**Background**
A maker of heat pumps needs the indoor half of a small split air conditioner for bedrooms of about 10 m². It hangs high on a wall and works with an existing outdoor unit. Tenants look after it themselves, and one fitter installs it. The maker moulds plastics, presses sheet and builds its own coils. Final assembly is by hand, and no open flame is allowed on that line.

**Goals**
- Cool or heat at 2.2 kW, at no more than 45 dB(A) at full speed.
- Let the user turn the air up and down by remote control through at least 70°, and also turn it sideways. Close the outlet when off.
- Let the user clean the air filters without tools, with both hands free.
- Shed condensate by gravity alone, with no standing water.
- No dripping from cold surfaces in room air at 27 °C and 60 % humidity.

**Constraints**
- 200,000 units a year; factory cost at most 70 US dollars.
- At most 900 mm wide, 330 mm high and 220 mm out from the wall, without pipes and cord. 100 mm is kept free above it.
- At most 10 kg.
- The mounting bears 300 N downward. A 50 N forward pull at the lower edge does not free the unit.
- Refrigerant R32 at up to 4.15 MPa. The site lines are 6.35 and 9.52 mm, with 45° flares and nuts of 7/16-20 and 5/8-18 UNF.
- Lines, cable and a drain hose of 14 mm bore leave at the lower left and pass a 65 mm wall hole.
- Supply 100 V, 50/60 Hz, from a 15 A socket to JIS C 8303. The indoor unit feeds and switches the outdoor unit.
- A 100 N pull on the outdoor cable must not reach its terminals.

The designer's answer:

**How much air, and what hangs on the wall**

If the air cools by 11 K, 2.2 kW needs 2200 / (1.2 × 1005 × 11) = 0.166 m³/s, or about 600 m³/h. That flow sets the coil and the fan. The other load cases are 300 N hanging on the mounting, 50 N pulling the lower edge out, 4.15 MPa in the coil, and cold water that has to find its own way out.

**A coil folded over a long fan**

An axial fan in a casing 330 mm high can be about 300 mm across. It covers only half of a coil nearly 600 mm long, so two fans and two motors would be needed, which the cost aim speaks against. One cross-flow rotor with one motor draws evenly along the whole coil and blows a wide sheet of air.

The coil needs 263 mm of slab height. Standing flat on a drain pan 90 mm up, it would reach 353 mm, over the limit. I fold it into three slabs of 87.5 mm over the rotor. Air then enters mostly through the top, and the casing is 295 mm high.

**The coil**

Each slab is 24 mm deep and 583 mm long, so the face is 3 × 0.0875 × 0.583 = 0.153 m² and the air meets it at about 1.1 m/s. There are 972 aluminium fins, 0.15 mm thick at 1.8 mm pitch. Twenty-four copper tubes, 6 mm across with 0.4 mm walls, form two circuits of twelve. They are laced in as hairpins and expanded to 6.25 mm to grip the fin collars.

The thinnest copper is in the belled ends, 0.35 mm. At 4.15 MPa the hoop stress there is 4.15 × 6.45 / (2 × 0.35) = 38 MPa, even without the tube brazed inside. Soft copper tears at about 200 MPa.

Because flame is barred from the line, the coil is a complete unit: brazed, fitted with its pipe tails and leak-tested before it meets any plastic.

**The rotor and its gaps**

The rotor is 92 mm across and 570 mm long. At the motor's 1,350 rpm its rim runs at 6.5 m/s. It is moulded in glass-filled SAN as ten segments, welded ultrasonically. One long moulding is impossible: a blade 2.2 mm thick loses 1.1 mm to draft over its 55 mm, and would taper to nothing at about 115 mm. Each segment is turned 4° from the last, so that the blades do not all pass the tongue at once.

The tongue in front and the top of the scroll behind both stand about 4 mm from the rotor. The coil stands 14 mm away. The motor torque is 20 W / 141 rad/s = 0.14 N·m, which one M4 set screw on a shaft flat carries. The far end runs in a plain acetal sleeve in rubber, cheaper than a ball bearing.

**Water and cold walls**

Water from the front of the coil falls into the pan, and from the rear into a gutter in the chassis. The gutter empties by a chute at the left into the pan's sump. A small tray under the return bends leads their drips over the motor to the pan. The sump drains into the hose through a bore of 10.5 mm at its narrowest. Closed-cell foam lags the scroll, back wall, trough and sump.

**Steering the air**

A stepper with a 1:64 gear turns the flap through 85°, and the gear's friction holds it. A second motor for the sideways direction would cost more than its use merits, so twelve polypropylene vanes on two link bars are set by hand.

**Opening it for cleaning**

The front panel turns on two arms and is held shut by magnets. At 80° a sprung pip on each arm props it, which leaves both hands free to draw out the two flexible filters. At 95° it stops and can be pulled off its pins for washing. There it stands 70 mm above the casing, inside the free 100 mm.

**Hanging and piping by one person**

Screwing the casing straight to the wall would make the fitter hold it and drive screws at once. Instead a 0.8 mm galvanised steel plate goes up first, and the unit hangs on its three hooks. At 300 N each hook takes 100 N up to 6 mm from its root: 600 N·mm / (40 × 0.8² / 6 mm³) = 141 MPa, or 211 MPa if only two bear. The grade's least tensile strength is 270 MPa, but its yield point isn't guaranteed: the load test must also show that no hook stays bent. A wall screw sits 22 mm below each hook. Two catches at the bottom snap on to tabs of the plate.

The coil's connections are at its right end. Soft copper tails run from there round the motor into a recess behind the scroll. With the bottom propped out, the fitter reaches both flare joints there. The wrapped bundle is 58 mm across. Knockouts in both sides and at the bottom right leave other ways out open.

**Materials and processes at 200,000 a year**

This volume pays for moulds and progressive dies. Chassis, frame, panel and pan are HIPS, a cheap resin, with walls mostly of 2 to 2.6 mm and 0.6° of draft. The hinge arms and catches are moulded apart and welded on, which keeps their hooks out of the large moulds. Parts round the mains are flame-retardant ABS. The wall plate and coil end plates are stamped; the unions are turned brass. The fan motor, stepper, power supply, relay, fuse, sensors, terminal strip, cord and hose are bought.

**Order of assembly**

1. Braze and test the coil; weld the rotor.
2. Fit foam and catches to the chassis, then rotor, motor, their clamps and the drip tray.
3. Fit the coil over the rotor and tie its tails to the back wall.
4. Bring in the pan with vanes, flap and stepper 14 mm low, raise it under the coil and screw it on.
5. Add the control box, then the frame, filters, terminal lid, panel and hose.

**Check against the brief**

- 2.2 kW and 45 dB(A): to be tested. The fins are drawn plain, without louvres, so the coil's capacity is the first thing to measure.
- Size: met, 800 × 295 mm, or 315 mm high with the flap fully open, and 198 mm out from the wall; 900 × 330 × 220 mm are allowed.
- Free space above: met, 70 mm used.
- Mass: met, 8.3 kg of 10 kg.
- Up and down: the flap turns 85° from shut; how far the air follows is to be tested. The remote control's receiver isn't in the model yet. Sideways: met, by hand. Outlet closed when off: missed in part. The shut flap leaves a slot of about 8 mm above its front edge, so it must be made longer.
- Filters without tools: met. Hands free: met by calculation, and to be tested. The pip is 1.3 mm high, and its tongue, 3 mm thick, bends 0.8 mm over 23.6 mm as it passes the frame: 3 × 2000 × 0.8 × 3 / (2 × 23.6²) = 13 MPa. A pip of 2.1 mm on a tongue of 2.4 mm would bend it 1.6 mm and reach 21 MPa, which is about where HIPS yields. The tongue is 18 mm wide and presses back with 2000 × 18 × 3³ × 0.8 / (4 × 23.6³) = 15 N. On the pip's 40° flank this bears 15 / tan 40° = 18 N, even without friction. The open panel, 0.57 kg with its centre about 125 mm out, puts 5.6 × 125 / (2 × 36) = 10 N on each pip.
- Drainage: missed in part. Chute, tray, sump and hose fall, but the front trough and rear gutter are level along their length and drain only to the left. The unit must hang level or slightly low on the left. The sump's floor falls 1.5 mm to the rear, where the outlet's lip lies 0.3 mm lower still; with a level floor and the outlet 0.8 mm higher, about 0.5 mm of water would stay. Trough and gutter must be moulded with a fall toward the sump; the height this takes from the air's way has to be worked out.
- No dripping: to be tested. The flap has no lagging and is the likeliest place to sweat. Air cooled by 11 K leaves at 16 °C, below the room air's dew point of 18.6 °C, so foam or a double wall for the flap has to be worked out.
- 4.15 MPa: 38 MPa in the copper by calculation; the brazed joints are to be tested.
- 300 N down, 50 N forward and 100 N on the cable: to be tested.
- Lines and wall hole: met, 58 mm through 65 mm. The unions fit 6.35 and 9.52 mm lines with 45° flares, 7/16-20 and 5/8-18 UNF; the hose has a 14 mm bore. The tails are swung by hand and can kink if bent carelessly; their least bend radius has to be worked out and given to the fitter.
- Supply: met, 100 V through a 15 A plug. The indoor unit runs on 12 V direct current, so 50 and 60 Hz serve alike. Feed to the outdoor unit: met by rating, and to be tested. A relay on the control board switches it; the contact carries 16 A, and the socket gives at most 15 A. A 2 A time-lag fuse guards the indoor unit's own circuit, which takes 30 W / 100 V = 0.3 A, or less than 1 A with the power supply's losses and power factor. The relay is 15.7 mm high and has 25 mm between board and cover. Its heat in the closed box and its contact at the outdoor unit's starting current are to be tested. The house breaker and the outdoor unit's own fuse must protect the compressor.
- No flame on the line: met.
- 70 dollars: not costed; parts, moulds and labour have to be priced before release. HIPS, one fan motor, the plain bearing and hand-set vanes serve it.

The front frame is a long, thin moulding. Its filling is still to be tested.

**To be done next**

The model that follows doesn't show these yet, and they hold up its release:

1. Give the front trough and the rear gutter a fall.
2. Lengthen the flap until it closes the outlet.
3. Put the remote control's receiver on the display board.

design.py (build123d, millimetres) builds the pieces and their assembly, and ends with product, the parts list, where each made piece names the folder of its shop programs. Its other words: bodies: what moves as one, the first standing still; joins: how the copies of a body hold; joints: a tree, each at 0 in the pose drawn; after: joints that move first; holds_by: the pair that keeps a setting, or hand, or load; stops: copies that meet at the end of a range; loops: pins that close a linkage; followers: pushed along until they touch; cables: drawn only; order: each copy with the way it comes from, and how far; show: about six seconds of the product at work; stands: false if it is held, hung or bolted down; mounted: what a wall, door or bench holds; comes_out: pulls right out; in_place: wound, tied or threaded where it sits; limbs: a latch, tab or flap that bends as part of its piece; carries: the load of its use; yearly: how many are made in a year; spec: the ratings, loads, sizes and flows of such a product; turn: leaves its place by turning; unit: two parts of one bought reducer or screw. Part 1 of 3:

FILE: design.py
"""Wall-mounted indoor unit of a 2.2 kW split air conditioner. Its back is y = 0; housings are drawn from the unit's lower rear edge."""
import math
from functools import cache

from build123d import *


# Casing; points are (y, z)
WIDTH, HEIGHT, SEAM = 800, 295, -66
WALL, DRAFT, GAP = 2.6, 0.6, 0.4
CROWN, BROW, NOSE, CHIN = (-110, 293.5), (-185, 276.5), (-194, 160), (-167, 63.5)
SIDE_ANGLE, EDGE_R = 7, 6
SCOOP_AT, SCOOP_R, SCOOP_ANGLE = (-342, 168), 205, 5
SETBACK = 10  # from the panel's face to the frame's
OUTLET = 340.5  # half width
RAIL = [(-90, 7.7), (-97.2, 7.8), (-97.8, 6)]  # front edge of the frame's bottom rail
LIP = [(SEAM, 30), (-92, 13), (-91.2, 11.6), (SEAM, 27)]
OUTLET_STEPS = [(-175, 62.3), (-164, 62.3), (-164, 61.5), (-162, 61.5), (-162, 60.7), (-160, 60.7), (-160, 59.9), (-150, 59.9)]
GRILLE_SLOT, GRILLE_PITCH, GRILLE_COUNT, GRILLE_Y = (88, 11), (95.5, 15), (6, 10), -86
TOP_HOOKS, TOP_HOOK_Y, TONGUE_END = (-358, 266), -8, -2
HINGE, HINGES_X, PIN_D, PIN_FLATS, PANEL_PROP, PANEL_OPEN = (-125, 285), (-360, 268), 7, 4.6, 80, 95
ARM_T, ARM_SLOT_Z, BRACKET_Z, PIP_R, PIP_H = 4, 256, 278, 36, 1.3
DETENT_Y, DETENT_Z, DETENT_T, DETENT_GAP = (-19, -1), (-11, -39), 3, 1.5  # from the hinge
MAGNET_X, MAGNET_Y, MAGNET_Z, MAGNET_D, MAGNET_T = 374, -186, 145, 6, 3
GRIP, GRIP_X = [(-179.6, 116), (-182, 116), (-172, 86), (-169.6, 86)], (384.6, 389)
TRIM_AT, TRIM_LEAN, TRIM_HALF, TRIM_H, TRIM_T = (-189, 117.5), 13, 381, 12, 1.8
TRIM_DIP, TRIM_DIP_X, TRIM_SLOT, TRIM_PEGS = 14, (226, 282), (7, 178), (-350, -205, 0, 205, 350)
WINDOW_X, WINDOW_Z, WINDOW_SIZE = 331.5, 94, (83, 11)
LAMPS, LAMP_SIZE, LAMP_Z, EYE_X = (299, 315, 347), (7, 2), 93, 363
BUTTON_X = 331  # behind the panel

# Chassis
CHASSIS_HALF, CHASSIS_H, CHASSIS_R = 398.5, 290, 8
SIDE_KNOCKOUT, BOTTOM_KNOCKOUT, KNOCKOUT_X, PIPE_X, KNOCKOUT_R = (51, 60), (56, 55), 308, -322, 12
CATCH_X, CATCH_PAD, SLIT, CORD_X = 224, (82, 26), 1.2, 378
DUCT = (-340, 248)
SCROLL = [(SEAM, 30), (-26, 66), (-10, 105), (-11, 135), (-20, 155), (-34.5, 169)]
GUTTER_Z, CHEEK_Z, SHELF_Z, SPOUT_X = 150, 172, 82, (-364, -346)
HOOKS_X, HOOK_Z, HOOK_W, CATCH_Y, CATCH_Z, CATCH_W, SIDE_PLAY = (-200, 0, 200), 277, 40, -10, 7.4, 20, 9
PLATE_Y, FOOT_X = 3.2, 140  # the wall plate stands behind the unit, so that this can be propped out for piping
WALL_SCREWS = [*((x, 255) for x in HOOKS_X), (-CATCH_X, 30), (CATCH_X, 30)]
FOAM, BACK_FOAM, PAD_R = 5, 4, 2
PILOT, CLEAR, SMALL_PILOT, SMALL_CLEAR = 2.7, 3.9, 2.3, 3.2  # for tapping screws 3.5 and 2.9
TOWER_Y = -116
FRAME_SCREWS = [(-372, 100), (371, 72)]
PAN_SCREWS, PAN_DROP = [(-358, 37), (331, 57)], 14  # the pan goes in low and is raised under the coil
BOX_SCREWS = [(315, 260.5), (359, 260.5), (372, 115)]

# Fan
AXIS = (SEAM, 130)
ROTOR_D, RING_BORE, DISC_T, GROOVE = 92, 66, 2.6, 0.8
SEGMENTS, SEGMENT_L, ROTOR_X = 10, 57, 239.6
BLADES, BLADE_IN, BLADE_R, BLADE_ARC, BLADE_T = 35, 35, 9, 70, 2.2
HUB_D, HUB_NECK, HUB_L, HUB_SUNK, SHAFT_D, SET_SCREW_Z = 20, 14, 21, 8, 8, 16
MOTOR_X, MOTOR_D, MOTOR_L, SEAT_D, SEAT_L, MOUNT_D = 276, 88, 38, 26, 14, 36
SEATS, SEAT_SCREW = (-347.5, 266, 324), 28

# Coil
SLAB_FOOT, SLAB_ANGLES, SLAB_L, SLAB_T = (-126, 90), (90, 55, -55), 87.5, 24
TUBE_D, TUBE_WALL, TUBE_PITCH, COLLAR_D, BELL_D, SOCKET = 6, 0.4, 21, 6.25, 6.8, 6
TUBES = [(7 + TUBE_PITCH * (k + row / 2), 6 + 12 * row) for row in (0, 1) for k in range(4)]
FIN_T, FIN_PITCH, FINS, PACKS = 0.15, 1.8, 27, 12
SHEET, PLATE_X, FLANGE_AT, FLANGE_L, FLANGE_W, FOOT_AT, FOOT_W = 0.8, (-338.4, 245.8), (-18, 268), 18, 16, (-157, 88), 12
END_PLATE = [(-163, 90), (-110, 90), (-110, 101), (-92, 101), (-92, 158), (-66, 175), (-5, 175), (-5, 256), (FLANGE_AT[0] - 2, 256), (FLANGE_AT[0] - 2, 276),
             (-45, 266), (-157, 266), (-163, 260)]
AIR_SENSOR, EARTH = (-150, 238), (-152, 214)
HAIRPIN_X, BEND_LEG, BRANCH_L, POCKET_L = (-342, 255), 10, 23, 25
TAIL_X, TAIL_R, TAIL_WALL, TIE_Z, RUN_Z, UNION_L, WRAP_X, LINE_R = 352, 25, 0.8, 150, 24, 30, (-90, 40), 35
LIQUID = dict(x=0, y=-15, tail=6, line=6.35, thread=11.11, pitch=1.27, flats=14, nut=17, bore=4.2)  # SAE flare 7/16-20 UNF
GAS = dict(x=-70, y=-33, tail=8, line=9.52, thread=15.88, pitch=1.411, flats=18, nut=22, bore=7)  # SAE flare 5/8-18 UNF
TRAY_X, TRAY_Y, TRAY_Z, TRAY_FALL = (247, 288), (-118, -4), 175, 4

# Pipe cover
COVER_D, COVER_Y, COVER_Z, COVER_R, COVER_END = 58, -30, -97, 42, -620

# Outlet
FLAP_HALF, FLAP_ARC, FLAP_OPEN = 339, (20.7, 52.4), 85
PIVOT, PIVOT_SLOT, STEPPER_X, STEPPER_LEAN = (-110, 26), 50, 350, 28
ROOF = [(-152, 61), (-90, 84)]
TONGUE, TROUGH_END, SUMP_X, SUMP_Z, SUMP_FALL, SPIGOT = [(-107, 101), (-98, 91.5)], 288, -378, 58, 1.5, (-362, 65.2)
VANE_Y, VANE_Z, VANES, VANE_PITCH, VANE_ARM, VANE_SWING, VANE_BOSS, LINK_Z = -116, 73, 6, 46, 18, 35, 10, -27
MIDDLE = sum(DUCT) / 2
CHEEK_X = OUTLET + 1.6
BANK_W = MIDDLE + CHEEK_X
BANKS = [MIDDLE + s * BANK_W / 2 for s in (-1, 1)]

# Filters and electrics
FILTER_AT, FILTER_LEGS, FILTER_W, FILTER_T, RAIL_PITCH, SILL_Z = (-166.4, 268), (161.5, 179.5), 282, 1.6, 286, 88
BOX_X, BOX_Y, BOX_Z, BOX_SIZE, BOX_WALL, STANDOFF = 337, -123, 187, (86, 162, 37), 2, 8
BOX_EARS, BUSH, LEAD_HOLE, TUNNEL, TUNNEL_SIZE = [(-45.5, -50), (0, 83.5)], (-4, -69), (-27.5, -67.5), (17, -68), (18, 11)
LID_AT, LID_SIZE, LID_SCREW, WIRE_HOLE = (4, -30.5), (52, 97, 18.5), (-14, -36), (4, 10)
STRIP_AT, POLE_PITCH, STRIP_H, CLAMP_AT, CLAMP_GAP = (4, -11), 10, 7.4, (8, -46), 8.4
BOARD_V, BOARD_SIZE, BOARD_HOLES = -22, (76, 74), (68, 66)
RELAY_U, RELAY_SIZE, FUSE_U, FUSE_SIZE = 11, (12.7, 29, 15.7), -31, (10, 24, 13)
PORTS = {"cord": (-8, -30), "outdoor": (8.2, -30), "mains": (-30, -15.5), "12 V": (22, 32), "fan": (8, 32), "flap": (-9, 32), "air": (-16.7, 32), "coil": (-24, 32),
         "display": (-33, 22)}
DISPLAY_PORT, WIRE_PITCH = (-6, -7), 7.8
SUPPLY_V, SUPPLY_SIZE, SUPPLY_HOLES = 42.5, (76.2, 50.8), (69.9, 44.5)
DISPLAY_Y, DISPLAY_Z, DISPLAY_SIZE, DISPLAY_HOLES, BOARD_T = -158, 92, (84, 24), [(-24.5, 7), (23.5, 7)], 1.6

# Plug, and the unit's height over the pipe cover's underside
PLUG_AT, PLUG_TURN = (446, -58, 336), 25
LIFT = COVER_D / 2 - COVER_Z
FRONT, BACK, UP, DOWN, RIGHT, LEFT = (0, -1, 0), (0, 1, 0), (0, 0, 1), (0, 0, -1), (1, 0, 0), (-1, 0, 0)


def polar(point, length, angle):
    return point[0] + length * math.cos(math.radians(angle)), point[1] + length * math.sin(math.radians(angle))


def bar(section, x0, x1):
    """A prism along x on a sketch or a list of (y, z)."""
    with BuildPart() as part:
        with BuildSketch(Plane.YZ.offset(x0)):
            Polygon(*section, align=None) if isinstance(section, list) else add(section)
        extrude(amount=x1 - x0, dir=RIGHT)
    return part.part


def block(at, way, width, height, length, draft=0, radius=0):
    """A block that rises from at along way and narrows by draft; width lies along x, or along y if way does."""
    with BuildPart() as part:
        with BuildSketch(Plane(at, x_dir=BACK if way[0] else RIGHT, z_dir=way)):
            RectangleRounded(width, height, radius) if radius else Rectangle(width, height)
        extrude(amount=length, taper=draft)
    return part.part


def box(x0, x1, y0, y1, z0, z1):
    return Solid.make_box(abs(x1 - x0), abs(y1 - y0), abs(z1 - z0), Plane((min(x0, x1), min(y0, y1), min(z0, z1))))


def peg(at, way, d, length, draft=0):
    plane = Plane(at, z_dir=way)
    if draft:
        return Solid.make_cone(d / 2, d / 2 - length * math.tan(math.radians(draft)), length, plane)
    return Solid.make_cylinder(d / 2, length, plane)


def turned(profile, angle=360):
    """A body of revolution about z on a list of (r, z)."""
    with BuildPart() as part:
        with BuildSketch(Plane.XZ):
            Polygon(*profile, align=None)
        revolve(axis=Axis.Z, revolution_arc=angle)
    return part.part


def pipe(points, radius, d, wall):
    """A tube along straights between points, bent to radius at each corner."""
    with BuildPart() as part:
        with BuildLine() as path:
            FilletPolyline(*points, radius=radius)
        with BuildSketch(Plane(points[0], z_dir=Vector(points[1]) - Vector(points[0]))):
            Circle(d / 2)
            Circle(d / 2 - wall, mode=Mode.SUBTRACT)
        sweep(path=path.line)
    return part.part


def strip(points, radius, thickness):
    """The section of a bent sheet with this middle line."""
    with BuildSketch() as sketch:
        with BuildLine():
            FilletPolyline(*points, radius=radius)
        trace(line_width=thickness)
    return sketch.sketch


BROW_ARC, CHEEK_ARC = TangentArc(NOSE, BROW, tangent=(0, 1)), TangentArc(NOSE, CHIN, tangent=(0, -1))
BELLY_ARC = TangentArc(CHIN, (SEAM, 0), tangent=CHEEK_ARC % 1)
BELLY, BELLY_R = tuple(BELLY_ARC.arc_center)[:2], BELLY_ARC.radius


@cache
def skin(inset):
    """The outer body of frame and panel, inset by a wall."""
    with BuildSketch() as side:
        with BuildLine():
            TangentArc(CROWN, BROW, tangent=Line((10, HEIGHT), CROWN) % 1)
            add([BROW_ARC, CHEEK_ARC, BELLY_ARC])
            Polyline((SEAM, 0), polar((SEAM, 0), 20, -5), (10, 40), (10, HEIGHT))
        make_face()
        if inset:
            offset(amount=-inset, kind=Kind.INTERSECTION)
    with BuildPart() as part:
        add(bar(side.sketch, -WIDTH, WIDTH))
        with BuildSketch(Plane.XY.offset(-20)):
            rear, front = (polar((WIDTH / 2 - inset, SEAM), length, 90 - SIDE_ANGLE) for length in (90, -150))
            Polygon(rear, front, (-front[0], front[1]), (-rear[0], rear[1]), align=None)
        extrude(amount=HEIGHT + 40, dir=UP, mode=Mode.INTERSECT)
        ends = part.faces().filter_by(lambda f: abs(f.normal_at().X) > 0.9)
        fillet(ends.edges().filter_by(lambda e: e.center().Y < 5 and (e.geom_type != GeomType.LINE or abs(e.center().Z - 150) > 140)), EDGE_R - inset)
    return part.part


@cache
def panel_zone(grow):
    """The room that the panel takes off the front of the casing."""
    brow, nose, chin = ((y + SETBACK, z) for y, z in (BROW, NOSE, CHIN))
    with BuildSketch() as zone:
        with BuildLine():
            upper = TangentArc(nose, brow, tangent=(0, 1))
            TangentArc(nose, chin, tangent=(0, -1))
            top = upper @ 1 + (upper % 1) * 20
            Polyline(brow, top, (-220, top.Y), (-220, CHIN[1] - 0.7), chin)
        make_face()
        if grow:
            offset(amount=grow, kind=Kind.INTERSECTION)
    return bar(zone.sketch, -WIDTH, WIDTH)


@cache
def frame_body(inset):
    at = Vector(WIDTH / 2 - inset + (SCOOP_AT[0] - SEAM) * math.tan(math.radians(SIDE_ANGLE)), *SCOOP_AT)
    way = Vector(*polar((0, 0), 1, -SIDE_ANGLE))
    slope = math.tan(math.radians(SCOOP_ANGLE))
    scoop = Plane(at, x_dir=DOWN, z_dir=way) * turned([(0, -SCOOP_R * slope), (SCOOP_R + 20, 20 * slope), (0, 20 * slope)])
    with BuildPart() as part:
        add(skin(inset))
        add([panel_zone(inset), scoop, scoop.mirror(Plane.YZ)], mode=Mode.SUBTRACT)
    return part.part


def frame_well(x, z, inset):
    return peg((x, TOWER_Y - inset, z), FRONT, 14.5 - 2 * inset, 70, -DRAFT)


def hinge_slot(x):
    """The slot that the panel's arm swings in, and the window that lets its stop lugs in."""
    at = (x, HINGE[0], ARM_SLOT_Z + 24)
    return [block(at, FRONT, ARM_T + 0.3, 48, 60, -DRAFT), block(at, BACK, ARM_T + 0.3, 48, 9), box(x - 7, x + 7, -190, -168, ARM_SLOT_Z, BRACKET_Z)]


def hinge_pin(x):
    return peg((x - 3, *HINGE), RIGHT, PIN_D, 6) & block((x - 3, *HINGE), RIGHT, 2 * PIN_D, PIN_FLATS, 6)


RAILS = [MIDDLE + k * RAIL_PITCH for k in (-1, 0, 1)]


def filter_rail(x):
    """A flange behind the filters' front legs, a ramp, a ledge under their top legs, and a web that guides their edges."""
    y, z = FILTER_AT[0] + 0.2, FILTER_AT[1] - 0.2
    return [bar([(y, SILL_Z - 4), (y, z - 8), (y + 8, z), (y + 9, z - 3), (y + 2.5, z - 9), (y + 2.5, SILL_Z - 4)], x - 5, x + 5),
            bar([(y - 2.2, SILL_Z - 1), (y - 2.2, z), (y + 8, z), (y + 5.5, z - 10), (y + 5.5, SILL_Z - 1)], x - 1.4, x + 1.4),
            block((x, y + 8, z - 1.5), BACK, 10, 3, 78, DRAFT)]


def terminal_hatch():
    return block((BOX_X + LID_AT[0], -200, BOX_Z + LID_AT[1]), BACK, LID_SIZE[0] + 2, LID_SIZE[1] + 2, 40, radius=5)


def make_front_frame():
    posts = [(WINDOW_X + u, DISPLAY_Y - BOARD_T, DISPLAY_Z + v) for u, v in DISPLAY_HOLES]
    magnets = [(s * MAGNET_X, MAGNET_Y, MAGNET_Z) for s in (-1, 1)]
    with BuildPart() as fittings:
        add([frame_well(x, z, 0) for x, z in FRAME_SCREWS] + [peg(post, FRONT, 6, 20, -DRAFT) for post in posts])
        add([block((x, -180, BRACKET_Z + 10), BACK, ARM_T + 6.6, 20, HINGE[0] + 188, DRAFT) for x in HINGES_X])  # hinge brackets
        add([block((x, -180, FILTER_AT[1] + 17.5), BACK, 3.2, 40, 100, DRAFT) for x in RAILS])
        add(frame_body(1), mode=Mode.INTERSECT)
    with BuildPart() as grille:
        with BuildSketch(Plane.XY.offset(HEIGHT + 1)):
            with Locations((MIDDLE, GRILLE_Y)), GridLocations(*GRILLE_PITCH, *GRILLE_COUNT):
                Rectangle(*GRILLE_SLOT)
            with Locations(*[(x, TOP_HOOK_Y - 4.8) for x in TOP_HOOKS]):
                Rectangle(13, 10)
        extrude(amount=-19)
    with BuildPart() as frame:
        add(frame_body(0))
        add(frame_body(WALL), mode=Mode.SUBTRACT)
        with BuildSketch(Plane.XY.offset(-10)):  # all behind the seam goes, but for the tongue that carries the grille
            left, right = TOP_HOOKS[0] - 12, TOP_HOOKS[1] + 12
            Polygon((-WIDTH, SEAM), (left - 2, SEAM), (left, TONGUE_END), (right, TONGUE_END), (right + 2, SEAM), (WIDTH, SEAM), (WIDTH, 30), (-WIDTH, 30), align=None)
        extrude(amount=HEIGHT + 20, dir=UP, mode=Mode.SUBTRACT)
        add([box(-WIDTH, WIDTH, SEAM, 30, -10, CHASSIS_H), box(DUCT[0] + 2, DUCT[1] - 2, -200, -160, SILL_Z, FILTER_AT[1] + 4), box(0, TRIM_DIP_X[1], -200, -160, 104, 130),
             terminal_hatch()], mode=Mode.SUBTRACT)
        add([fittings.part, *(peg(place, BACK, 9, 3.5) for place in magnets), *(solid for x in RAILS for solid in filter_rail(x))])
        add([bar([*OUTLET_STEPS, *RAIL, (-175, 0)], -OUTLET, OUTLET), grille.part, *(solid for x in HINGES_X for solid in hinge_slot(x)),
             *(peg(place, BACK, MAGNET_D + 0.1, MAGNET_T) for place in magnets),
             *(hole for x, z in FRAME_SCREWS for hole in (frame_well(x, z, 2), peg((x, TOWER_Y, z), FRONT, CLEAR, 3))),
             *(peg(post, FRONT, SMALL_PILOT, 9) for post in posts),
             *(peg((x, -160, LAMP_Z), FRONT, 8 if x in LAMPS else 12, 20) for x in (*LAMPS, BUTTON_X, EYE_X))], mode=Mode.SUBTRACT)
        add([hinge_pin(x) for x in HINGES_X])
    return frame.part


def trim_line(front, back, half):
    """A wall that follows the trim between two depths behind the panel's face, and dips with it in the middle."""
    inner, outer = TRIM_DIP_X
    with BuildPart() as part:
        with BuildSketch():
            with BuildLine():
                for depth in (front, back):
                    dip = TRIM_DIP * (depth >= 0)
                    Line((0, depth + dip), (inner, depth + dip))
                    Spline((inner, depth + dip), (outer, depth), tangents=[RIGHT, RIGHT])
                    Line((outer, depth), (half, depth))
                Line((half, front), (half, back))
                mirror(about=Plane.YZ)
            make_face()
        extrude(amount=60, both=True)
    return Location((0, *TRIM_AT), (TRIM_LEAN, 0, 0)) * part.part


def trim_band(front, back, grow):
    return trim_line(front, back, TRIM_HALF + grow) & block((0, TRIM_AT[0] - 6, TRIM_AT[1]), BACK, 2 * WIDTH, TRIM_H + 2 * grow + 0.1, 32, DRAFT)


def trim_slots():
    return [box(s * TRIM_SLOT[0], s * TRIM_SLOT[1], TRIM_AT[0] + 7, -160, TRIM_AT[1] + 2.5, TRIM_AT[1] + 12) for s in (-1, 1)]


def trim_pegs(d):
    return [peg((x, TRIM_AT[0] + 1 + TRIM_DIP * (abs(x) < TRIM_DIP_X[0]), TRIM_AT[1]), BACK, d, 3.6) for x in TRIM_PEGS]


def window_block(grow):
    """The lamp window's outline, drawn along y."""
    return block((WINDOW_X, -200, WINDOW_Z), BACK, WINDOW_SIZE[0] + 2 * grow, WINDOW_SIZE[1] + 2 * grow, 35)


PIP = polar((0, 0), PIP_R, PANEL_PROP + 173.8)  # on a springy tongue: it snaps out of the slot and props the open panel
ARM = [(-38, -27), (-65, -27), (-60, -12), (-49, -7.4), (-35, -0.5), (-15, 4.8), (0, 7.4), (7.4, 0), (16, -24), (16, -36), (4, -44), (-24, -44)]


def make_hinge_arm():
    """About the hinge, with the panel shut. Its keyhole snaps off the flatted pin only at the open stop, pulled forward."""
    centre, inner = BROW_ARC.arc_center - Vector(HINGE), BROW_ARC.radius - WALL
    (y0, y1), (root, tip) = DETENT_Y, DETENT_Z
    with BuildPart() as arm:
        with BuildSketch(Plane.YZ):
            Polygon(*ARM[::-1], align=None)
            Circle(7.5)
            with Locations(centre):
                Circle(inner - 1, mode=Mode.INTERSECT)
            Circle(PIN_D / 2 + 0.15, mode=Mode.SUBTRACT)
            Rectangle(20, PIN_FLATS - 0.3, PANEL_OPEN, align=(Align.MIN, Align.CENTER), mode=Mode.SUBTRACT)
        extrude(amount=ARM_T / 2, both=True)
        add(box(-ARM_T, ARM_T, y0 - DETENT_GAP, y1 + DETENT_GAP, root, tip - DETENT_GAP), mode=Mode.SUBTRACT)
        add([box(-ARM_T / 2, DETENT_T - ARM_T / 2, y0, y1, root, tip), peg((-ARM_T / 2, *PIP), LEFT, 7.5, PIP_H, 40)])
        with BuildSketch(Plane.YZ):  # the foot that is welded to the panel
            with Locations(centre):
                Circle(inner)
                Circle(inner - WALL, mode=Mode.SUBTRACT)
            with Locations((-60, -25)):
                Rectangle(20, 28, mode=Mode.INTERSECT)
        extrude(amount=7, both=True, taper=DRAFT)
        with Locations(Rot(PANEL_OPEN, 0, 0)):  # stop lugs, which meet the brackets from below
            add([block((0, -30.5, BRACKET_Z + 0.3 - HINGE[1] - 2), way, 9, 4, 6, DRAFT) for way in (LEFT, RIGHT)])
    return arm.part

def make_front_panel():
    magnets = [(s * MAGNET_X, MAGNET_Y - 0.1, MAGNET_Z) for s in (-1, 1)]
    with BuildPart() as fittings:
        add([trim_band(-4, TRIM_T + 2, 2), *(peg(place, FRONT, 9, 8, -DRAFT) for place in magnets)])
        add(skin(1), mode=Mode.INTERSECT)
    with BuildPart() as panel:
        add(skin(0))
        add(panel_zone(-GAP), mode=Mode.INTERSECT)
        add(skin(WALL), mode=Mode.SUBTRACT)
        add([fittings.part, *(bar(GRIP, *sorted(s * x for x in GRIP_X)) for s in (-1, 1))])
        add([trim_band(-4, TRIM_T, 0), *trim_slots(), *trim_pegs(3.1), window_block(0), *(peg(place, FRONT, MAGNET_D + 0.1, MAGNET_T) for place in magnets)], mode=Mode.SUBTRACT)
    return panel.part


def make_trim_strip():
    with BuildPart() as trim:
        add([trim_band(0, TRIM_T, -0.2), *trim_pegs(3)])
        add(trim_slots(), mode=Mode.SUBTRACT)
    return trim.part


def make_lamp_window():
    with BuildPart() as flange:
        add(skin(WALL))
        add(window_block(1.5), mode=Mode.INTERSECT)
        add([skin(WALL + 1), window_block(-1.5)], mode=Mode.SUBTRACT)
    with BuildPart() as window:
        add(skin(0))
        add(window_block(-0.2), mode=Mode.INTERSECT)
        add(skin(WALL), mode=Mode.SUBTRACT)
        add(flange.part)
        add([block((x, -200, LAMP_Z), BACK, *LAMP_SIZE, 35) for x in LAMPS], mode=Mode.SUBTRACT)
    return window.part


def scroll_line(inset):
    line = Spline(*SCROLL, mode=Mode.PRIVATE)
    return [line @ (k / 8) + (line % (k / 8)).rotate(Axis.Z, -90) * inset for k in range(9)]

def chassis_room(section, x0, x1, way):
    """A hollow of the chassis that narrows along way."""
    start = (x0 + x1) / 2, 1 if way == FRONT else SEAM - 1, CHASSIS_H / 2
    inset = WALL + (0 if way == FRONT else 0.2)
    with BuildPart() as part:
        add(bar(section, x0 - 1, x1 + 1))
        add(block(start, way, x1 - x0, 2 * CHASSIS_H, 2 - SEAM, DRAFT), mode=Mode.INTERSECT)
        add(block((0, *start[1:]), way, 2 * (CHASSIS_HALF - inset), CHASSIS_H - 2 * inset, 2 - SEAM, DRAFT, CHASSIS_R - 2), mode=Mode.INTERSECT)
    return part.part


BACK_WALL = [(-3.6, SHELF_Z), (-3.6, GUTTER_Z), (-2.2, CHASSIS_H + 5)]
CHUTE = [(SEAM - 1, SHELF_Z + 2), (SEAM + 2, SHELF_Z + 2.1), (-3.6, GUTTER_Z - 3)]


@cache
def chassis_recess():
    """The pipe recess behind the scroll and under the two shelves."""
    with BuildSketch() as scroll:
        with BuildLine():
            Spline(*scroll_line(WALL))
            Polyline(scroll_line(WALL)[0], (SEAM + WALL, 26), (SEAM + WALL, -5), (5, -5), (5, 180), scroll_line(WALL)[-1])
        make_face()
        with Locations((0, GUTTER_Z - WALL + 0.1)):
            Rectangle(200, 100, DRAFT, align=(Align.CENTER, Align.MIN), mode=Mode.SUBTRACT)
    foot = [(SEAM + WALL, -5), (5, -5)]
    with BuildPart() as part:
        add(chassis_room(scroll.sketch, DUCT[0] - 10, DUCT[1] + 10, FRONT))
        add([box(-WIDTH, DUCT[0], -99, 9, SHELF_Z - 6, HEIGHT), box(DUCT[1], WIDTH, -99, 9, SHELF_Z - 6, HEIGHT)], mode=Mode.SUBTRACT)
        add(chassis_room([*foot, (5, GUTTER_Z - 5), (-1.6, GUTTER_Z - 5.1), (SEAM + WALL, SHELF_Z - 1)], -WIDTH / 2, DUCT[0] - WALL, FRONT))
        add(chassis_room([*foot, (5, SHELF_Z - 2), (SEAM + WALL, SHELF_Z - 2.8)], DUCT[1] + WALL, WIDTH / 2, FRONT))
    return part.part


def tower(x, y, z, d):
    """A hollow screw tower from the wall to y: its body, and its core and pilot hole."""
    body = [peg((x, y, z), BACK, 7.5, 15, -DRAFT), peg((x, y + 14, z), BACK, d, -y - 14, -DRAFT)]
    return body, [peg((x, y + 16.4, z), BACK, d - 4.4, -y, -DRAFT), peg((x, y, z), BACK, PILOT + 0.1, 13.5, DRAFT)]


def knockout(at, way, size):
    """The groove round a knockout that is open toward the wall; at the corners it goes right through."""
    inside = Vector(at) - Vector(way) * 2
    with BuildPart() as part:
        add(block(inside, way, *size, 7, radius=KNOCKOUT_R))
        add([block(inside, way, size[0] - 2 * SLIT, size[1] - 2 * SLIT, 7, radius=KNOCKOUT_R - SLIT),
             block(inside, way, size[0] - 2 * KNOCKOUT_R, size[1], 2), block(inside, way, size[0], size[1] - 2 * KNOCKOUT_R, 2)], mode=Mode.SUBTRACT)
    return part.part


COIL_X = (PLATE_X[0] + SHEET - FLANGE_L + 6, PLATE_X[1] + FLANGE_L - 6)
COIL_SCREWS = [(x, FLANGE_AT[1]) for x in COIL_X]
SEAT_SCREWS = [(x, AXIS[1] + s * SEAT_SCREW) for x in SEATS for s in (-1, 1)]
TOP_HOOK = [(TOP_HOOK_Y + y, z) for y, z in ((-9, CHASSIS_H - 1), (-9, CHASSIS_H), (-2, HEIGHT - 1.2), (0, HEIGHT - 1.2), (0, CHASSIS_H - 1))]
PIPE_SLOT = box(TAIL_X - 12, 390, -60, 5, SHELF_Z - 8, SHELF_Z + 2) + box(TAIL_X - 12, TAIL_X + 12, SEAM - 1, -60, RUN_Z - 12, SHELF_Z + 2)
TIE_HALF = GAS["tail"] / 2 + FOAM - 0.6


def chute_bank():
    """Along the cheek, it turns the gutter's water into the spout."""
    (y0, z0), (y1, z1) = CHUTE[1:]
    with BuildPart() as bank:
        with BuildSketch(Plane.XZ.offset(-y0)):
            Polygon((SPOUT_X[1] - 4, z0 - 0.7), (DUCT[0] - 1.5, z0 - 0.7), (DUCT[0] - 1.5, z0 + 4.3), align=None)
        extrude(amount=math.dist(*CHUTE[1:]), dir=(0, y1 - y0, z1 - z0))
        add(box(-WIDTH, 0, SEAM, 0, GUTTER_Z - 0.5, HEIGHT), mode=Mode.SUBTRACT)
        add(box(SPOUT_X[1] - 1, DUCT[0] - 1.5, SEAM, SEAM + 9, z0 - 1, SHELF_Z + 9.5))
    return bank.part


def make_chassis():
    with BuildSketch() as duct:
        with BuildLine():
            Spline(*SCROLL)
            rear = Spline(*scroll_line(WALL), mode=Mode.PRIVATE)
            add(rear.trim(0.835, 1))
            Line(SCROLL[-1], rear @ 1)
            Polyline(rear @ 0.835, *BACK_WALL[1:], (SEAM - 5, CHASSIS_H + 5), (SEAM - 5, SCROLL[0][1] - 4), SCROLL[0])
        make_face()
    top = [BACK_WALL[-1], (SEAM - 1, CHASSIS_H + 5)]
    towers = [tower(x, y, z, d) for places, y, d in ((FRAME_SCREWS, TOWER_Y, 11), (BOX_SCREWS, BOX_Y, 14), (SEAT_SCREWS, SEAM, 11), (COIL_SCREWS, FLANGE_AT[0], 11)) for x, z in places]
    intake = bar([(SEAM - 1, CHEEK_Z - 0.7), (-3.4, CHEEK_Z), *top], -WIDTH, WIDTH) & block((MIDDLE, SEAM - 1, 0), BACK, DUCT[1] - DUCT[0] + 8, WIDTH, -SEAM, DRAFT)
    slits = [x + s * CATCH_PAD[0] / 2 for x in (-CATCH_X, CATCH_X) for s in (-1, 1)]  # they free each catch's pad as a springy tongue
    spout, width = sum(SPOUT_X) / 2, SPOUT_X[1] - SPOUT_X[0]
    kerb = bar([(SEAM, SHELF_Z - 1), (SEAM, SHELF_Z + 9), (-2, GUTTER_Z + 8), (-2, GUTTER_Z - 5)], -WIDTH, 0) & block((SPOUT_X[0] + 0.5, 0, 120), FRONT, 2.8, 99, -SEAM, DRAFT)
    with BuildPart() as chassis:
        add(block((0, 0, CHASSIS_H / 2), FRONT, 2 * CHASSIS_HALF, CHASSIS_H, -SEAM, DRAFT, CHASSIS_R))
        add([chassis_room(duct.sketch, *DUCT, BACK), intake, chassis_room([*CHUTE, BACK_WALL[1], *top], -WIDTH / 2, DUCT[0] - 2, BACK),
             chassis_room([(SEAM - 1, SHELF_Z - 0.7), *BACK_WALL[:2], *top], DUCT[1] + 2, WIDTH / 2, BACK),
             bar([LIP[-1], (SEAM + 0.3, -1), (SEAM - 1, -1)], -OUTLET + 1, OUTLET - 1)], mode=Mode.SUBTRACT)
        add([*(block((x, -1, 120), FRONT, 2.8, 80, -SEAM - 1, DRAFT) for x in SEATS[1:]),  # motor cradles
             block((TAIL_X, -1, TIE_Z), FRONT, 14, 2.4, 6.6, DRAFT),  # seat of the tied pipes
             block((spout, SEAM + 12, SHELF_Z + 5), FRONT, width, 10, 24, DRAFT), kerb, chute_bank(), bar(LIP, -OUTLET + 1, OUTLET - 1), *(solid for body, _ in towers for solid in body)])
        add(chassis_recess(), mode=Mode.SUBTRACT)
        add([*(peg((x, SEAM + 1, z), BACK, 7.5, 14, DRAFT) for x, z in PAN_SCREWS), *(bar(TOP_HOOK, x - 6, x + 6) for x in TOP_HOOKS),
             *(box(x - 10, x + 10, 0, PLATE_Y, 0, WALL) for x in (-FOOT_X, FOOT_X))])
        add([*(solid for _, holes in towers for solid in holes), *(peg((x, SEAM, z), BACK, PILOT + 0.1, 13, DRAFT) for x, z in PAN_SCREWS),
             block((spout, SEAM - 13, SHELF_Z + 9), BACK, width - 4, 10, 17, DRAFT),
             box(DUCT[0] - 2.8, DUCT[0] + 2, -14, -3.6, GUTTER_Z, CHEEK_Z + 1),  # the gutter empties on to the chute
             peg((SEATS[0] - 5, *AXIS), RIGHT, MOUNT_D - 0.4, 16), peg((DUCT[1] - 5, *AXIS), RIGHT, MOUNT_D - 0.4, 90),
             PIPE_SLOT, block((SPIGOT[0], SEAM - 1, SPIGOT[1] - PAN_DROP / 2), BACK, 17, 17 + PAN_DROP, 5, radius=8),
             *(block((TAIL_X + s * (TIE_HALF + 1), 1, TIE_Z), FRONT, 2, 6, 6) for s in (-1, 1)),
             *(box(x - HOOK_W / 2 - SIDE_PLAY, x + HOOK_W / 2 + SIDE_PLAY, -5, 1, HOOK_Z - 13, HOOK_Z) for x in HOOKS_X),
             *(box(x - SLIT / 2, x + SLIT / 2, SEAM + 4, 1, -1, 5) for x in slits)], mode=Mode.SUBTRACT)
        add([*(knockout((s * (CHASSIS_HALF - 1.6), 0, 38), (s, 0, 0), (2 * SIDE_KNOCKOUT[0], SIDE_KNOCKOUT[1])) for s in (-1, 1)),
             knockout((KNOCKOUT_X, 0, 1.6), DOWN, (BOTTOM_KNOCKOUT[0], 2 * BOTTOM_KNOCKOUT[1])),
             block((PIPE_X, 0, 5), DOWN, COVER_D + 2, 2 * (COVER_D / 2 - COVER_Y + 1), 6, radius=KNOCKOUT_R),  # this one is broken out
             *(block((x, -34, 0.9), DOWN, *CATCH_PAD, 2, radius=2) for x in (-CATCH_X, CATCH_X)), block((CORD_X, 0, 5), DOWN, 10, 20, 6, radius=4)], mode=Mode.SUBTRACT)
    return chassis.part


def floor(y):
    return WALL + (1 - y) * math.tan(math.radians(DRAFT))


BARB = (CATCH_Y + 1.5, CATCH_Z - 2.4)
CATCH_UNDERSIDE = [(-36, floor(-36)), (-18.4, floor(-18.4)), (-18.2, CATCH_Z + 1.6), (CATCH_Y - 0.1, CATCH_Z + 1.6), (CATCH_Y, BARB[1]), BARB, polar(BARB, 11, 30)]


def make_catch():
    """Welded on a pad of the chassis: its barb rides over the wall plate's tab and drops into it, and a push on the pad lifts it out."""
    top = CATCH_Z + 4
    section = [*CATCH_UNDERSIDE, polar(CATCH_UNDERSIDE[-1], 2.4, 120), (CATCH_Y + 2.6, CATCH_Z + 0.9), (CATCH_Y + 2.4, top), (-20.8, top), (-21, 2 * WALL), (-35.9, 2 * WALL)]
    return bar(section, -CATCH_W, CATCH_W) & block((0, 0, 0), UP, CATCH_W, 99, 20, DRAFT)


def make_scroll_liner():
    top = GUTTER_Z - WALL
    with BuildSketch() as section:
        with BuildLine():
            inner, outer = (Spline(*scroll_line(inset)) for inset in (WALL, WALL + FOAM))
            for end in (0, 1):
                Line(inner @ end, outer @ end)
        make_face()
        Polygon((-11, top), (-8, top - FOAM), (-0.5, top - FOAM + 0.2), (-0.5, top), align=None)  # under the gutter
    return bar(section.sketch, *DUCT) & box(*DUCT, SEAM + 5, 0, 0, top - 0.2)


def pad(size):
    return block((0, 0, 0), UP, *size, radius=PAD_R)


BACK_PAD, SUMP_PAD = (PLATE_X[1] - PLATE_X[0] - SHEET - 1, FILTER_AT[1] - GUTTER_Z - 2.4, BACK_FOAM), (36, 78, FOAM)


def make_back_pad():
    """Lags the back wall, and seals the coil's rear edge and the filters' ends."""
    return pad(BACK_PAD)


def make_sump_pad():
    return pad(SUMP_PAD)


PLATE_HALF, PLATE_TOP, PLATE_FOOT, PLATE_TOE, PLATE_MID = 280, HOOK_Z - 7, 12, FOOT_X + 20, PLATE_Y + SHEET / 2
HOOK_KNEE, HOOK_FLARE = (-3.2, HOOK_Z - SHEET / 2), 25
HOOK = [(PLATE_MID, PLATE_TOP), (PLATE_MID, HOOK_KNEE[1]), HOOK_KNEE, polar(HOOK_KNEE, 9, 90 + HOOK_FLARE)]
TAB = [(PLATE_MID, PLATE_FOOT), (PLATE_MID, CATCH_Z), (-17, CATCH_Z)]
TAB_W, TAB_WINDOW, TAB_WINDOW_Y = CATCH_W + 2 * SIDE_PLAY + 14, CATCH_W + 2 * SIDE_PLAY + 2, (CATCH_Y - 0.2, -1)
PLATE_WINDOW, PLATE_WINDOWS = (130, 110, 10), [(x, 160) for x in (-170, 0, 170)]


def make_wall_plate():
    with BuildPart() as plate:
        add([box(-PLATE_HALF, PLATE_HALF, PLATE_Y, PLATE_Y + SHEET, PLATE_FOOT, PLATE_TOP), box(-PLATE_TOE, PLATE_TOE, PLATE_Y, PLATE_Y + SHEET, 0, PLATE_FOOT)])
        add([bar(strip(HOOK, 1.5 * SHEET, SHEET), x - HOOK_W / 2, x + HOOK_W / 2) for x in HOOKS_X])
        for x in (-CATCH_X, CATCH_X):
            add(bar(strip(TAB, 1.5 * SHEET, SHEET), x - TAB_W / 2, x + TAB_W / 2))
            add(box(x - TAB_WINDOW / 2, x + TAB_WINDOW / 2, *TAB_WINDOW_Y, 0, PLATE_FOOT), mode=Mode.SUBTRACT)
        add([peg((x, PLATE_Y, z), BACK, 5, SHEET) for x, z in WALL_SCREWS], mode=Mode.SUBTRACT)
        add([block((x, PLATE_Y, z), BACK, *PLATE_WINDOW[:2], SHEET, radius=PLATE_WINDOW[2]) for x, z in PLATE_WINDOWS], mode=Mode.SUBTRACT)
    return plate.part


def filter_section(inside, outside, short=0):
    """In its own frame the filter stands like a roof, with its corner on top."""
    top, front = (polar((0, 0), length - short, angle) for length, angle in zip(FILTER_LEGS, (-45, -135)))
    lift = (inside + outside) / 2 * math.sqrt(2)
    return strip([(y, z + lift) for y, z in (top, (0, 0), front)], 8 + (inside + outside) / 2, outside - inside)


def make_filter_frame():
    top, front = (length / math.sqrt(2) for length in FILTER_LEGS)
    with BuildPart() as frame:
        add(bar(filter_section(0, FILTER_T), -FILTER_W / 2, FILTER_W / 2))
        with BuildSketch(Plane.XY.offset(5)):
            for reach in (top, -front):
                pitch = (abs(reach) - 14) / 2
                with Locations((0, reach / 2)), GridLocations(68, pitch, 4, 2):
                    Rectangle(63, pitch - 4)
            with Locations(*[(s * FILTER_W / 2, top + 1.5) for s in (-1, 1)]):  # lead-in at the rear corners
                RegularPolygon(7, 4)
        extrude(amount=-140, mode=Mode.SUBTRACT)
        add(block((0, 2 - front, 3 - front), UP, 40, FILTER_T, 21.5, DRAFT))  # pull tab; the shut panel stands before it and keeps the filter home
    return frame.part


def make_filter_mesh():
    return bar(filter_section(FILTER_T, FILTER_T + 0.2, 8), 3 - FILTER_W / 2, FILTER_W / 2 - 3)


def groove():
    return turned([(BLADE_IN + 0.3, 0), (44.3, 0), (44.3, GROOVE), (BLADE_IN + 0.3, GROOVE)])


def make_rotor_segment():
    with BuildPart() as blade:
        with BuildSketch(Plane.XY.offset(DISC_T)):
            with Locations((BLADE_IN, BLADE_R)):
                Circle(BLADE_R + BLADE_T / 2)
                Circle(BLADE_R - BLADE_T / 2, mode=Mode.SUBTRACT)
                Polygon((0, 0), (0, -20), polar((0, 0), 20, BLADE_ARC - 90), align=None, mode=Mode.INTERSECT)
        extrude(amount=SEGMENT_L + GROOVE - DISC_T, taper=0.55)
    with BuildPart() as segment:
        add(turned([(RING_BORE / 2, 0), (ROTOR_D / 2, 0), (ROTOR_D / 2, DISC_T), (RING_BORE / 2, DISC_T)]))
        add(groove(), mode=Mode.SUBTRACT)
        with PolarLocations(0, BLADES):
            add(blade.part)
    return segment.part


STUB_D, STUB_L, STUB_SUNK = 6, 30, 12


def make_end_disc():
    with BuildPart() as disc:
        add(turned([(0, DISC_T - STUB_SUNK - 2), (5.5, DISC_T - STUB_SUNK - 2), (5.8, 0), (ROTOR_D / 2, 0), (ROTOR_D / 2, DISC_T), (0, DISC_T)]))
        add([groove(), make_stub_shaft().moved(Location((0, 0, DISC_T - STUB_SUNK)))], mode=Mode.SUBTRACT)
    return disc.part


def make_stub_shaft():
    return turned([(0, 0), (STUB_D / 2 - 0.6, 0), (STUB_D / 2, 0.6), (STUB_D / 2, STUB_L - 0.6), (STUB_D / 2 - 0.6, STUB_L), (0, STUB_L)])


HUB = [(HUB_NECK / 2 - 0.5, 0), (HUB_NECK / 2, 0.5), (HUB_NECK / 2, HUB_SUNK - 0.6), (HUB_NECK / 2 + 0.6, HUB_SUNK), (HUB_D / 2, HUB_SUNK), (HUB_D / 2, HUB_L)]


def make_drive_disc():
    """Moulded on the hub's neck; its rim enters the first segment's groove, and z points to the motor."""
    low = DISC_T - HUB_SUNK
    return turned([(HUB_NECK / 2 + 2.6, low), (HUB_NECK / 2 + 2.8, 0), (41.5, 0), (41.5, -GROOVE), (44.2, -GROOVE), (44.2, 0), (ROTOR_D / 2, 0), (ROTOR_D / 2, DISC_T),
                   *((r, z + low) for r, z in HUB[3::-1])])


def make_hub():
    with BuildPart() as hub:
        add(turned([(SHAFT_D / 2, 0), *HUB, (SHAFT_D / 2, HUB_L)]))
        add(peg((0, 0, SET_SCREW_Z), RIGHT, 4, HUB_D), mode=Mode.SUBTRACT)
    return hub.part


def make_set_screw():
    return turned([(0, -6), (1.3, -6), (2, -5.3), (2, 0), (0, 0)]) - extrude(RegularPolygon(1, 6, major_radius=False), -2.3)


def make_motor():
    """Resin-moulded brushless motor; z points to the rotor from the face of its body."""
    r, s = MOTOR_D / 2, SEAT_D / 2
    return turned([(0, -MOTOR_L - SEAT_L), (s, -MOTOR_L - SEAT_L), (s, -MOTOR_L), (r - 3, -MOTOR_L), (r, 3 - MOTOR_L), (r, -3), (r - 3, 0), (s, 0), (s, SEAT_L),
                   (SHAFT_D / 2 + 0.03, SEAT_L), (SHAFT_D / 2 + 0.03, -MOTOR_L), (0, -MOTOR_L)])


def make_motor_shaft():
    with BuildPart() as shaft:
        add(peg((0, 0, 0.1 - MOTOR_L), UP, SHAFT_D - 0.02, MOTOR_L + 38))
        add(box(3, 5, -5, 5, 18, 40), mode=Mode.SUBTRACT)
        add(peg((0, 0, SEAT_L + 0.1), UP, 11, 1))
    return shaft.part


def make_rubber_mount():
    return turned([(SEAT_D / 2, 0), (MOUNT_D / 2 + 3, 0), (MOUNT_D / 2 + 3, 2), (MOUNT_D / 2, 2), (MOUNT_D / 2, SEAT_L), (SEAT_D / 2, SEAT_L)])


def make_bearing():
    r, bore = SEAT_D / 2 + 0.1, STUB_D / 2 + 0.1
    return turned([(bore - 0.05, 0), (r + 0.1, 0), (r - 0.05, SEAT_L), (r - 1.8, SEAT_L), (r - 2, 2), (bore + 2.2, 2), (bore + 2, 10), (bore + 0.05, 10)])


def saddle(z):
    """Half a clamp round a rubber mount, on the +y side, with an ear for each screw."""
    r = MOUNT_D / 2 - 0.2
    with BuildPart() as part:
        add(turned([(r, z - 5), (r + WALL, z - 5), (r + WALL, z + 5), (r, z + 5)], 180))
        for s in (-1, 1):
            add(box(s * (r + 1), s * (SEAT_SCREW + 5), 0, 3, z - 5, z + 5))
            add(peg((s * SEAT_SCREW, 0, z), BACK, CLEAR, 3), mode=Mode.SUBTRACT)
        add(block((0, 0, z), BACK, 99, 10, 30, DRAFT), mode=Mode.INTERSECT)
    return part.part


def make_bearing_cap():
    return saddle(0)


def make_motor_cover():
    r, far = MOTOR_D / 2 + 1.5, SEATS[2] - SEATS[1]
    with BuildPart() as cover:
        add(peg((0, 0, 0), UP, 2 * r + 4, far) & block((0, 0, far / 2), BACK, 120, far - 8.4, 60, DRAFT))
        add(peg((0, 0, 0), UP, 2 * r, far) & block((0, 0, far / 2), BACK, 120, far - 12.4, 60, DRAFT), mode=Mode.SUBTRACT)
        add(peg((0, 0, 0), UP, MOUNT_D + 2, far), mode=Mode.SUBTRACT)
        add([saddle(0), saddle(far)])
    return cover.part


def slab(k):
    """Where the k-th slab of the coil begins, and its angle."""
    point = SLAB_FOOT
    for angle in SLAB_ANGLES[:k]:
        point = polar(point, SLAB_L + GAP, angle)
    return point, SLAB_ANGLES[k]


def tube_at(k, i):
    point, angle = slab(k)
    return polar(polar(point, TUBES[i][0], angle), TUBES[i][1], angle + 90)


def across(x, a, b):
    """The place of a U whose legs stand at a and b, with its z along +x."""
    return Location(Plane((x, *a), x_dir=(0, b[0] - a[0], b[1] - a[1]), z_dir=RIGHT))

def make_fin_pack():
    length = (FINS - 1) * FIN_PITCH + FIN_T
    with BuildPart() as pack:
        with BuildSketch(*(Plane.XY.offset(k * FIN_PITCH) for k in range(FINS))):
            Rectangle(SLAB_L, SLAB_T, align=Align.MIN)
        extrude(amount=FIN_T)
        add([peg((*point, 0), UP, COLLAR_D + 2 * FIN_T, length) for point in TUBES])
        add([peg((*point, 0), UP, COLLAR_D, length) for point in TUBES], mode=Mode.SUBTRACT)
    return pack.part


def u_tube(span, leg, way, d=TUBE_D, bore=TUBE_D - 2 * TUBE_WALL):
    """A U on z = 0; its legs run along z to leg, its bow goes the other way."""
    with BuildPart() as tube:
        with BuildLine(Plane.XZ):
            Line((0, leg), (0, 0))
            ThreePointArc((0, 0), (span / 2, way * span / 2), (span, 0))
            Line((span, 0), (span, leg))
        with BuildSketch(Plane.XY.offset(leg)):
            Circle(d / 2)
            if bore:
                Circle(bore / 2, mode=Mode.SUBTRACT)
        sweep()
    return tube.part


HAIRPIN_L, BEND_X = HAIRPIN_X[1] - HAIRPIN_X[0], HAIRPIN_X[1] - SOCKET + BEND_LEG


def make_hairpin():
    """Laced as plain tube, then expanded into the collars, and belled for the bends."""
    r, wide, bell, neck = TUBE_D / 2, COLLAR_D / 2, BELL_D / 2, HAIRPIN_L - SOCKET
    bore = wide - TUBE_WALL * TUBE_D / COLLAR_D
    leg = turned([(r - TUBE_WALL, 1), (r, 1), (wide, 2), (wide, neck - 1), (bell, neck), (bell, HAIRPIN_L), (r + 0.05, HAIRPIN_L), (r + 0.05, neck), (bore, neck - 1), (bore, 2)])
    with BuildPart() as hairpin:
        add(u_tube(TUBE_PITCH, 1, -1))
        with Locations((0, 0), (TUBE_PITCH, 0)):
            add(leg)
    return hairpin.part


# Two circuits of twelve tubes: from the liquid Y along the outer row, down to the front and the rear foot, and back along the inner row to the gas Y.
HAIRPINS = [(tube_at(k, i), tube_at(k, i + 1)) for k in range(3) for i in (0, 2, 4, 6)]
RETURNS = [(tube_at(k, i), tube_at(k, i + 1)) for k in (0, 2) for i in (1, 5)]
FEET = [(tube_at(0, 0), tube_at(0, 4)), (tube_at(2, 3), tube_at(2, 7))]
CROSSOVERS = [FEET[0], *[(tube_at(k, i + 3), tube_at(k + 1, i)) for k in (0, 1) for i in (0, 4)]]
GAS["legs"], LIQUID["legs"] = ((tube_at(1, i), tube_at(1, i + 1)) for i in (1, 5))


def make_return_bend():
    return u_tube(TUBE_PITCH, -BEND_LEG, 1)

def make_crossover(k):
    return u_tube(math.dist(*CROSSOVERS[k]), -BEND_LEG, 1)


def make_y_bend(line):
    """A return bend with a socket for the tail on its crown."""
    crown, seat = TUBE_PITCH / 2, line["tail"] / 2 + 0.05
    outer, inner = (Pos(crown) * turned([(0, crown), (2.3 + wall, crown), (2.3 + wall, crown + 3.5), (seat + wall, BRANCH_L - SOCKET), (seat + wall, BRANCH_L), (0, BRANCH_L)]) for wall in (0.6, 0))
    with BuildPart() as bend:
        add([u_tube(TUBE_PITCH, -BEND_LEG, 1, bore=0), outer])
        add([u_tube(TUBE_PITCH, -BEND_LEG, 1, TUBE_D - 2 * TUBE_WALL, 0), inner], mode=Mode.SUBTRACT)
    return bend.part


def plate_holes(side):
    """(point, diameter); the right plate also carries the air sensor's grommet and the earth screw."""
    return [(tube_at(k, i), COLLAR_D) for k in range(3) for i in range(8)] + ([(AIR_SENSOR, 8), (EARTH, 4.3)] if side > 0 else [])


def make_end_plate(side):
    """side: -1 left, 1 right; the flange at the top and the foot point outward."""
    x, (y, z) = PLATE_X[side > 0], FLANGE_AT
    middle, screw = x + SHEET / 2, COIL_X[side > 0]
    tip = middle + side * (FLANGE_L - SHEET / 2)
    with BuildPart() as plate:
        add(bar(END_PLATE, x, x + SHEET))
        with BuildSketch(Plane.XY.offset(z - FLANGE_W / 2)):
            add(strip([(middle, y - 3), (middle, y - SHEET / 2), (tip, y - SHEET / 2)], 1.5 * SHEET, SHEET))
        extrude(amount=FLANGE_W, dir=UP)
        with BuildSketch(Plane.XZ.offset(-FOOT_AT[0] - FOOT_W / 2)):
            add(strip([(middle, FOOT_AT[1] + 3), (middle, FOOT_AT[1] + SHEET / 2), (tip, FOOT_AT[1] + SHEET / 2)], 1.5 * SHEET, SHEET))
        extrude(amount=FOOT_W, dir=FRONT)
        add([peg((x, *point), RIGHT, d, SHEET) for point, d in plate_holes(side)], mode=Mode.SUBTRACT)
        add([peg((screw, y, z), FRONT, CLEAR, SHEET), peg((screw, *FOOT_AT), UP, SMALL_CLEAR, SHEET)], mode=Mode.SUBTRACT)
    return plate.part


def tail_path(line, start=BEND_X + BRANCH_L - SOCKET, end=None):
    """From the Y round the motor, down the back wall and along the pipe recess; the soft copper is swung by hand toward any knockout."""
    y, z = (sum(pair) / 2 for pair in zip(*line["legs"]))
    return [(start, y, z), (TAIL_X, y, z), (TAIL_X, line["y"], z), (TAIL_X, line["y"], RUN_Z), (end or line["x"] + UNION_L - 8, line["y"], RUN_Z)]


def make_tail(line):
    return pipe(tail_path(line), TAIL_R, line["tail"], TAIL_WALL)


def make_tail_sleeve(line):
    return pipe(tail_path(line, BEND_X + BRANCH_L, WRAP_X[1]), TAIL_R, line["tail"] + 2 * FOAM - 0.2, FOAM)


def make_pipe_tie():
    """Round both lagged tails and through the back wall."""
    with BuildPart() as tie:
        with BuildSketch():
            for grow, mode in ((1.3, Mode.ADD), (0, Mode.SUBTRACT)):
                with Locations((0, GAS["y"])):
                    Circle(TIE_HALF + grow, mode=mode)
                    Rectangle(2 * (TIE_HALF + grow), grow - GAS["y"], align=(Align.CENTER, Align.MIN), mode=mode)
        extrude(amount=2.4, both=True)
        add(block((0, GAS["y"] - TIE_HALF - 0.5, 0), FRONT, 8, 8, 5.6))
    return tie.part


def tray_body(inset):
    (x0, x1), (y0, y1) = TRAY_X, TRAY_Y
    return Location((0, y0, TRAY_Z), (TRAY_FALL, 0, 0)) * block(((x0 + x1) / 2, (y1 - y0) / 2 - 2 * inset, 6), DOWN, x1 - x0 - 2 * inset, y1 - y0 + 2 * inset, 6 - inset, TRAY_FALL + 2)


def make_drip_tray():
    """Under the bends and over the motor; its open end drips into the pan. Its lug lies under a screw of the motor cover."""
    x, z = SEAT_SCREWS[3]
    with BuildPart() as tray:
        add([tray_body(0), block((x - 1.5, SEAM - 4, TRAY_Z + 5), DOWN, 10.8, 2.4, TRAY_Z + 10 - z, DRAFT)])
        add([tray_body(2), block((x, SEAM, z - 8), FRONT, CLEAR, 16 + CLEAR, 9, radius=1.9)], mode=Mode.SUBTRACT)
    return tray.part


def union_outline(line):
    """(r, z) from the flare's nose up to the hexagon, and from the socket's end down to it."""
    r, nose, neck = line["thread"] / 2, line["bore"] / 2 + 0.6, line["tail"] / 2 + 2
    root = r - 0.9
    return ([(nose, 0), (root, root - nose), (root, 4), (r, 4.9), (r, 11.5), (root, 11.5), (root, 14)], [(neck - 0.5, UNION_L), (neck, UNION_L - 0.5), (neck, 21)])


def make_union(line):
    low, high = union_outline(line)
    bore, seat = line["bore"] / 2, line["tail"] / 2 + 0.05
    with BuildPart() as union:
        add(turned([(bore, 0), *low, *high[::-1], (bore, UNION_L)]))
        with BuildSketch(Plane.XY.offset(low[-1][1])):
            RegularPolygon(line["flats"] / 2, 6, major_radius=False)
        extrude(amount=high[-1][1] - low[-1][1])
        add([peg((0, 0, 0), UP, 2 * bore, UNION_L), peg((0, 0, UNION_L), DOWN, 2 * seat, 8)], mode=Mode.SUBTRACT)
    return union.part


def flare(line):
    """The inside of a flare where it leaves the pipe, and its rim, as (r, z) from the union's nose."""
    (nose, _), rim = union_outline(line)[0][:2]
    bore = line["line"] / 2 - 0.8
    return (bore, bore - nose), rim


def union_place(line):
    return Location((line["x"], line["y"], RUN_Z), (0, 90, 0))


def line_path(x, y):
    return [(x, y, RUN_Z), (PIPE_X + 8, y, RUN_Z), (PIPE_X + 8, y, COVER_Z - 6), (COVER_END, y, COVER_Z - 6)]


def make_field_line(line):
    # The installer's copper line from its flare to the wall
    (bore, z0), (r, z1) = flare(line)
    with BuildPart() as part:
        add(pipe(line_path(line["x"] + z0 - 1, line["y"]), LINE_R, line["line"], 0.8))
        with Locations(union_place(line)):
            add(turned([(bore, z0 - 1), (bore, z0), (r, z1), (r + 0.55, z1 - 0.55), (bore + 0.8, z0 - 0.3), (bore + 0.8, z0 - 1)]))
    return part.part
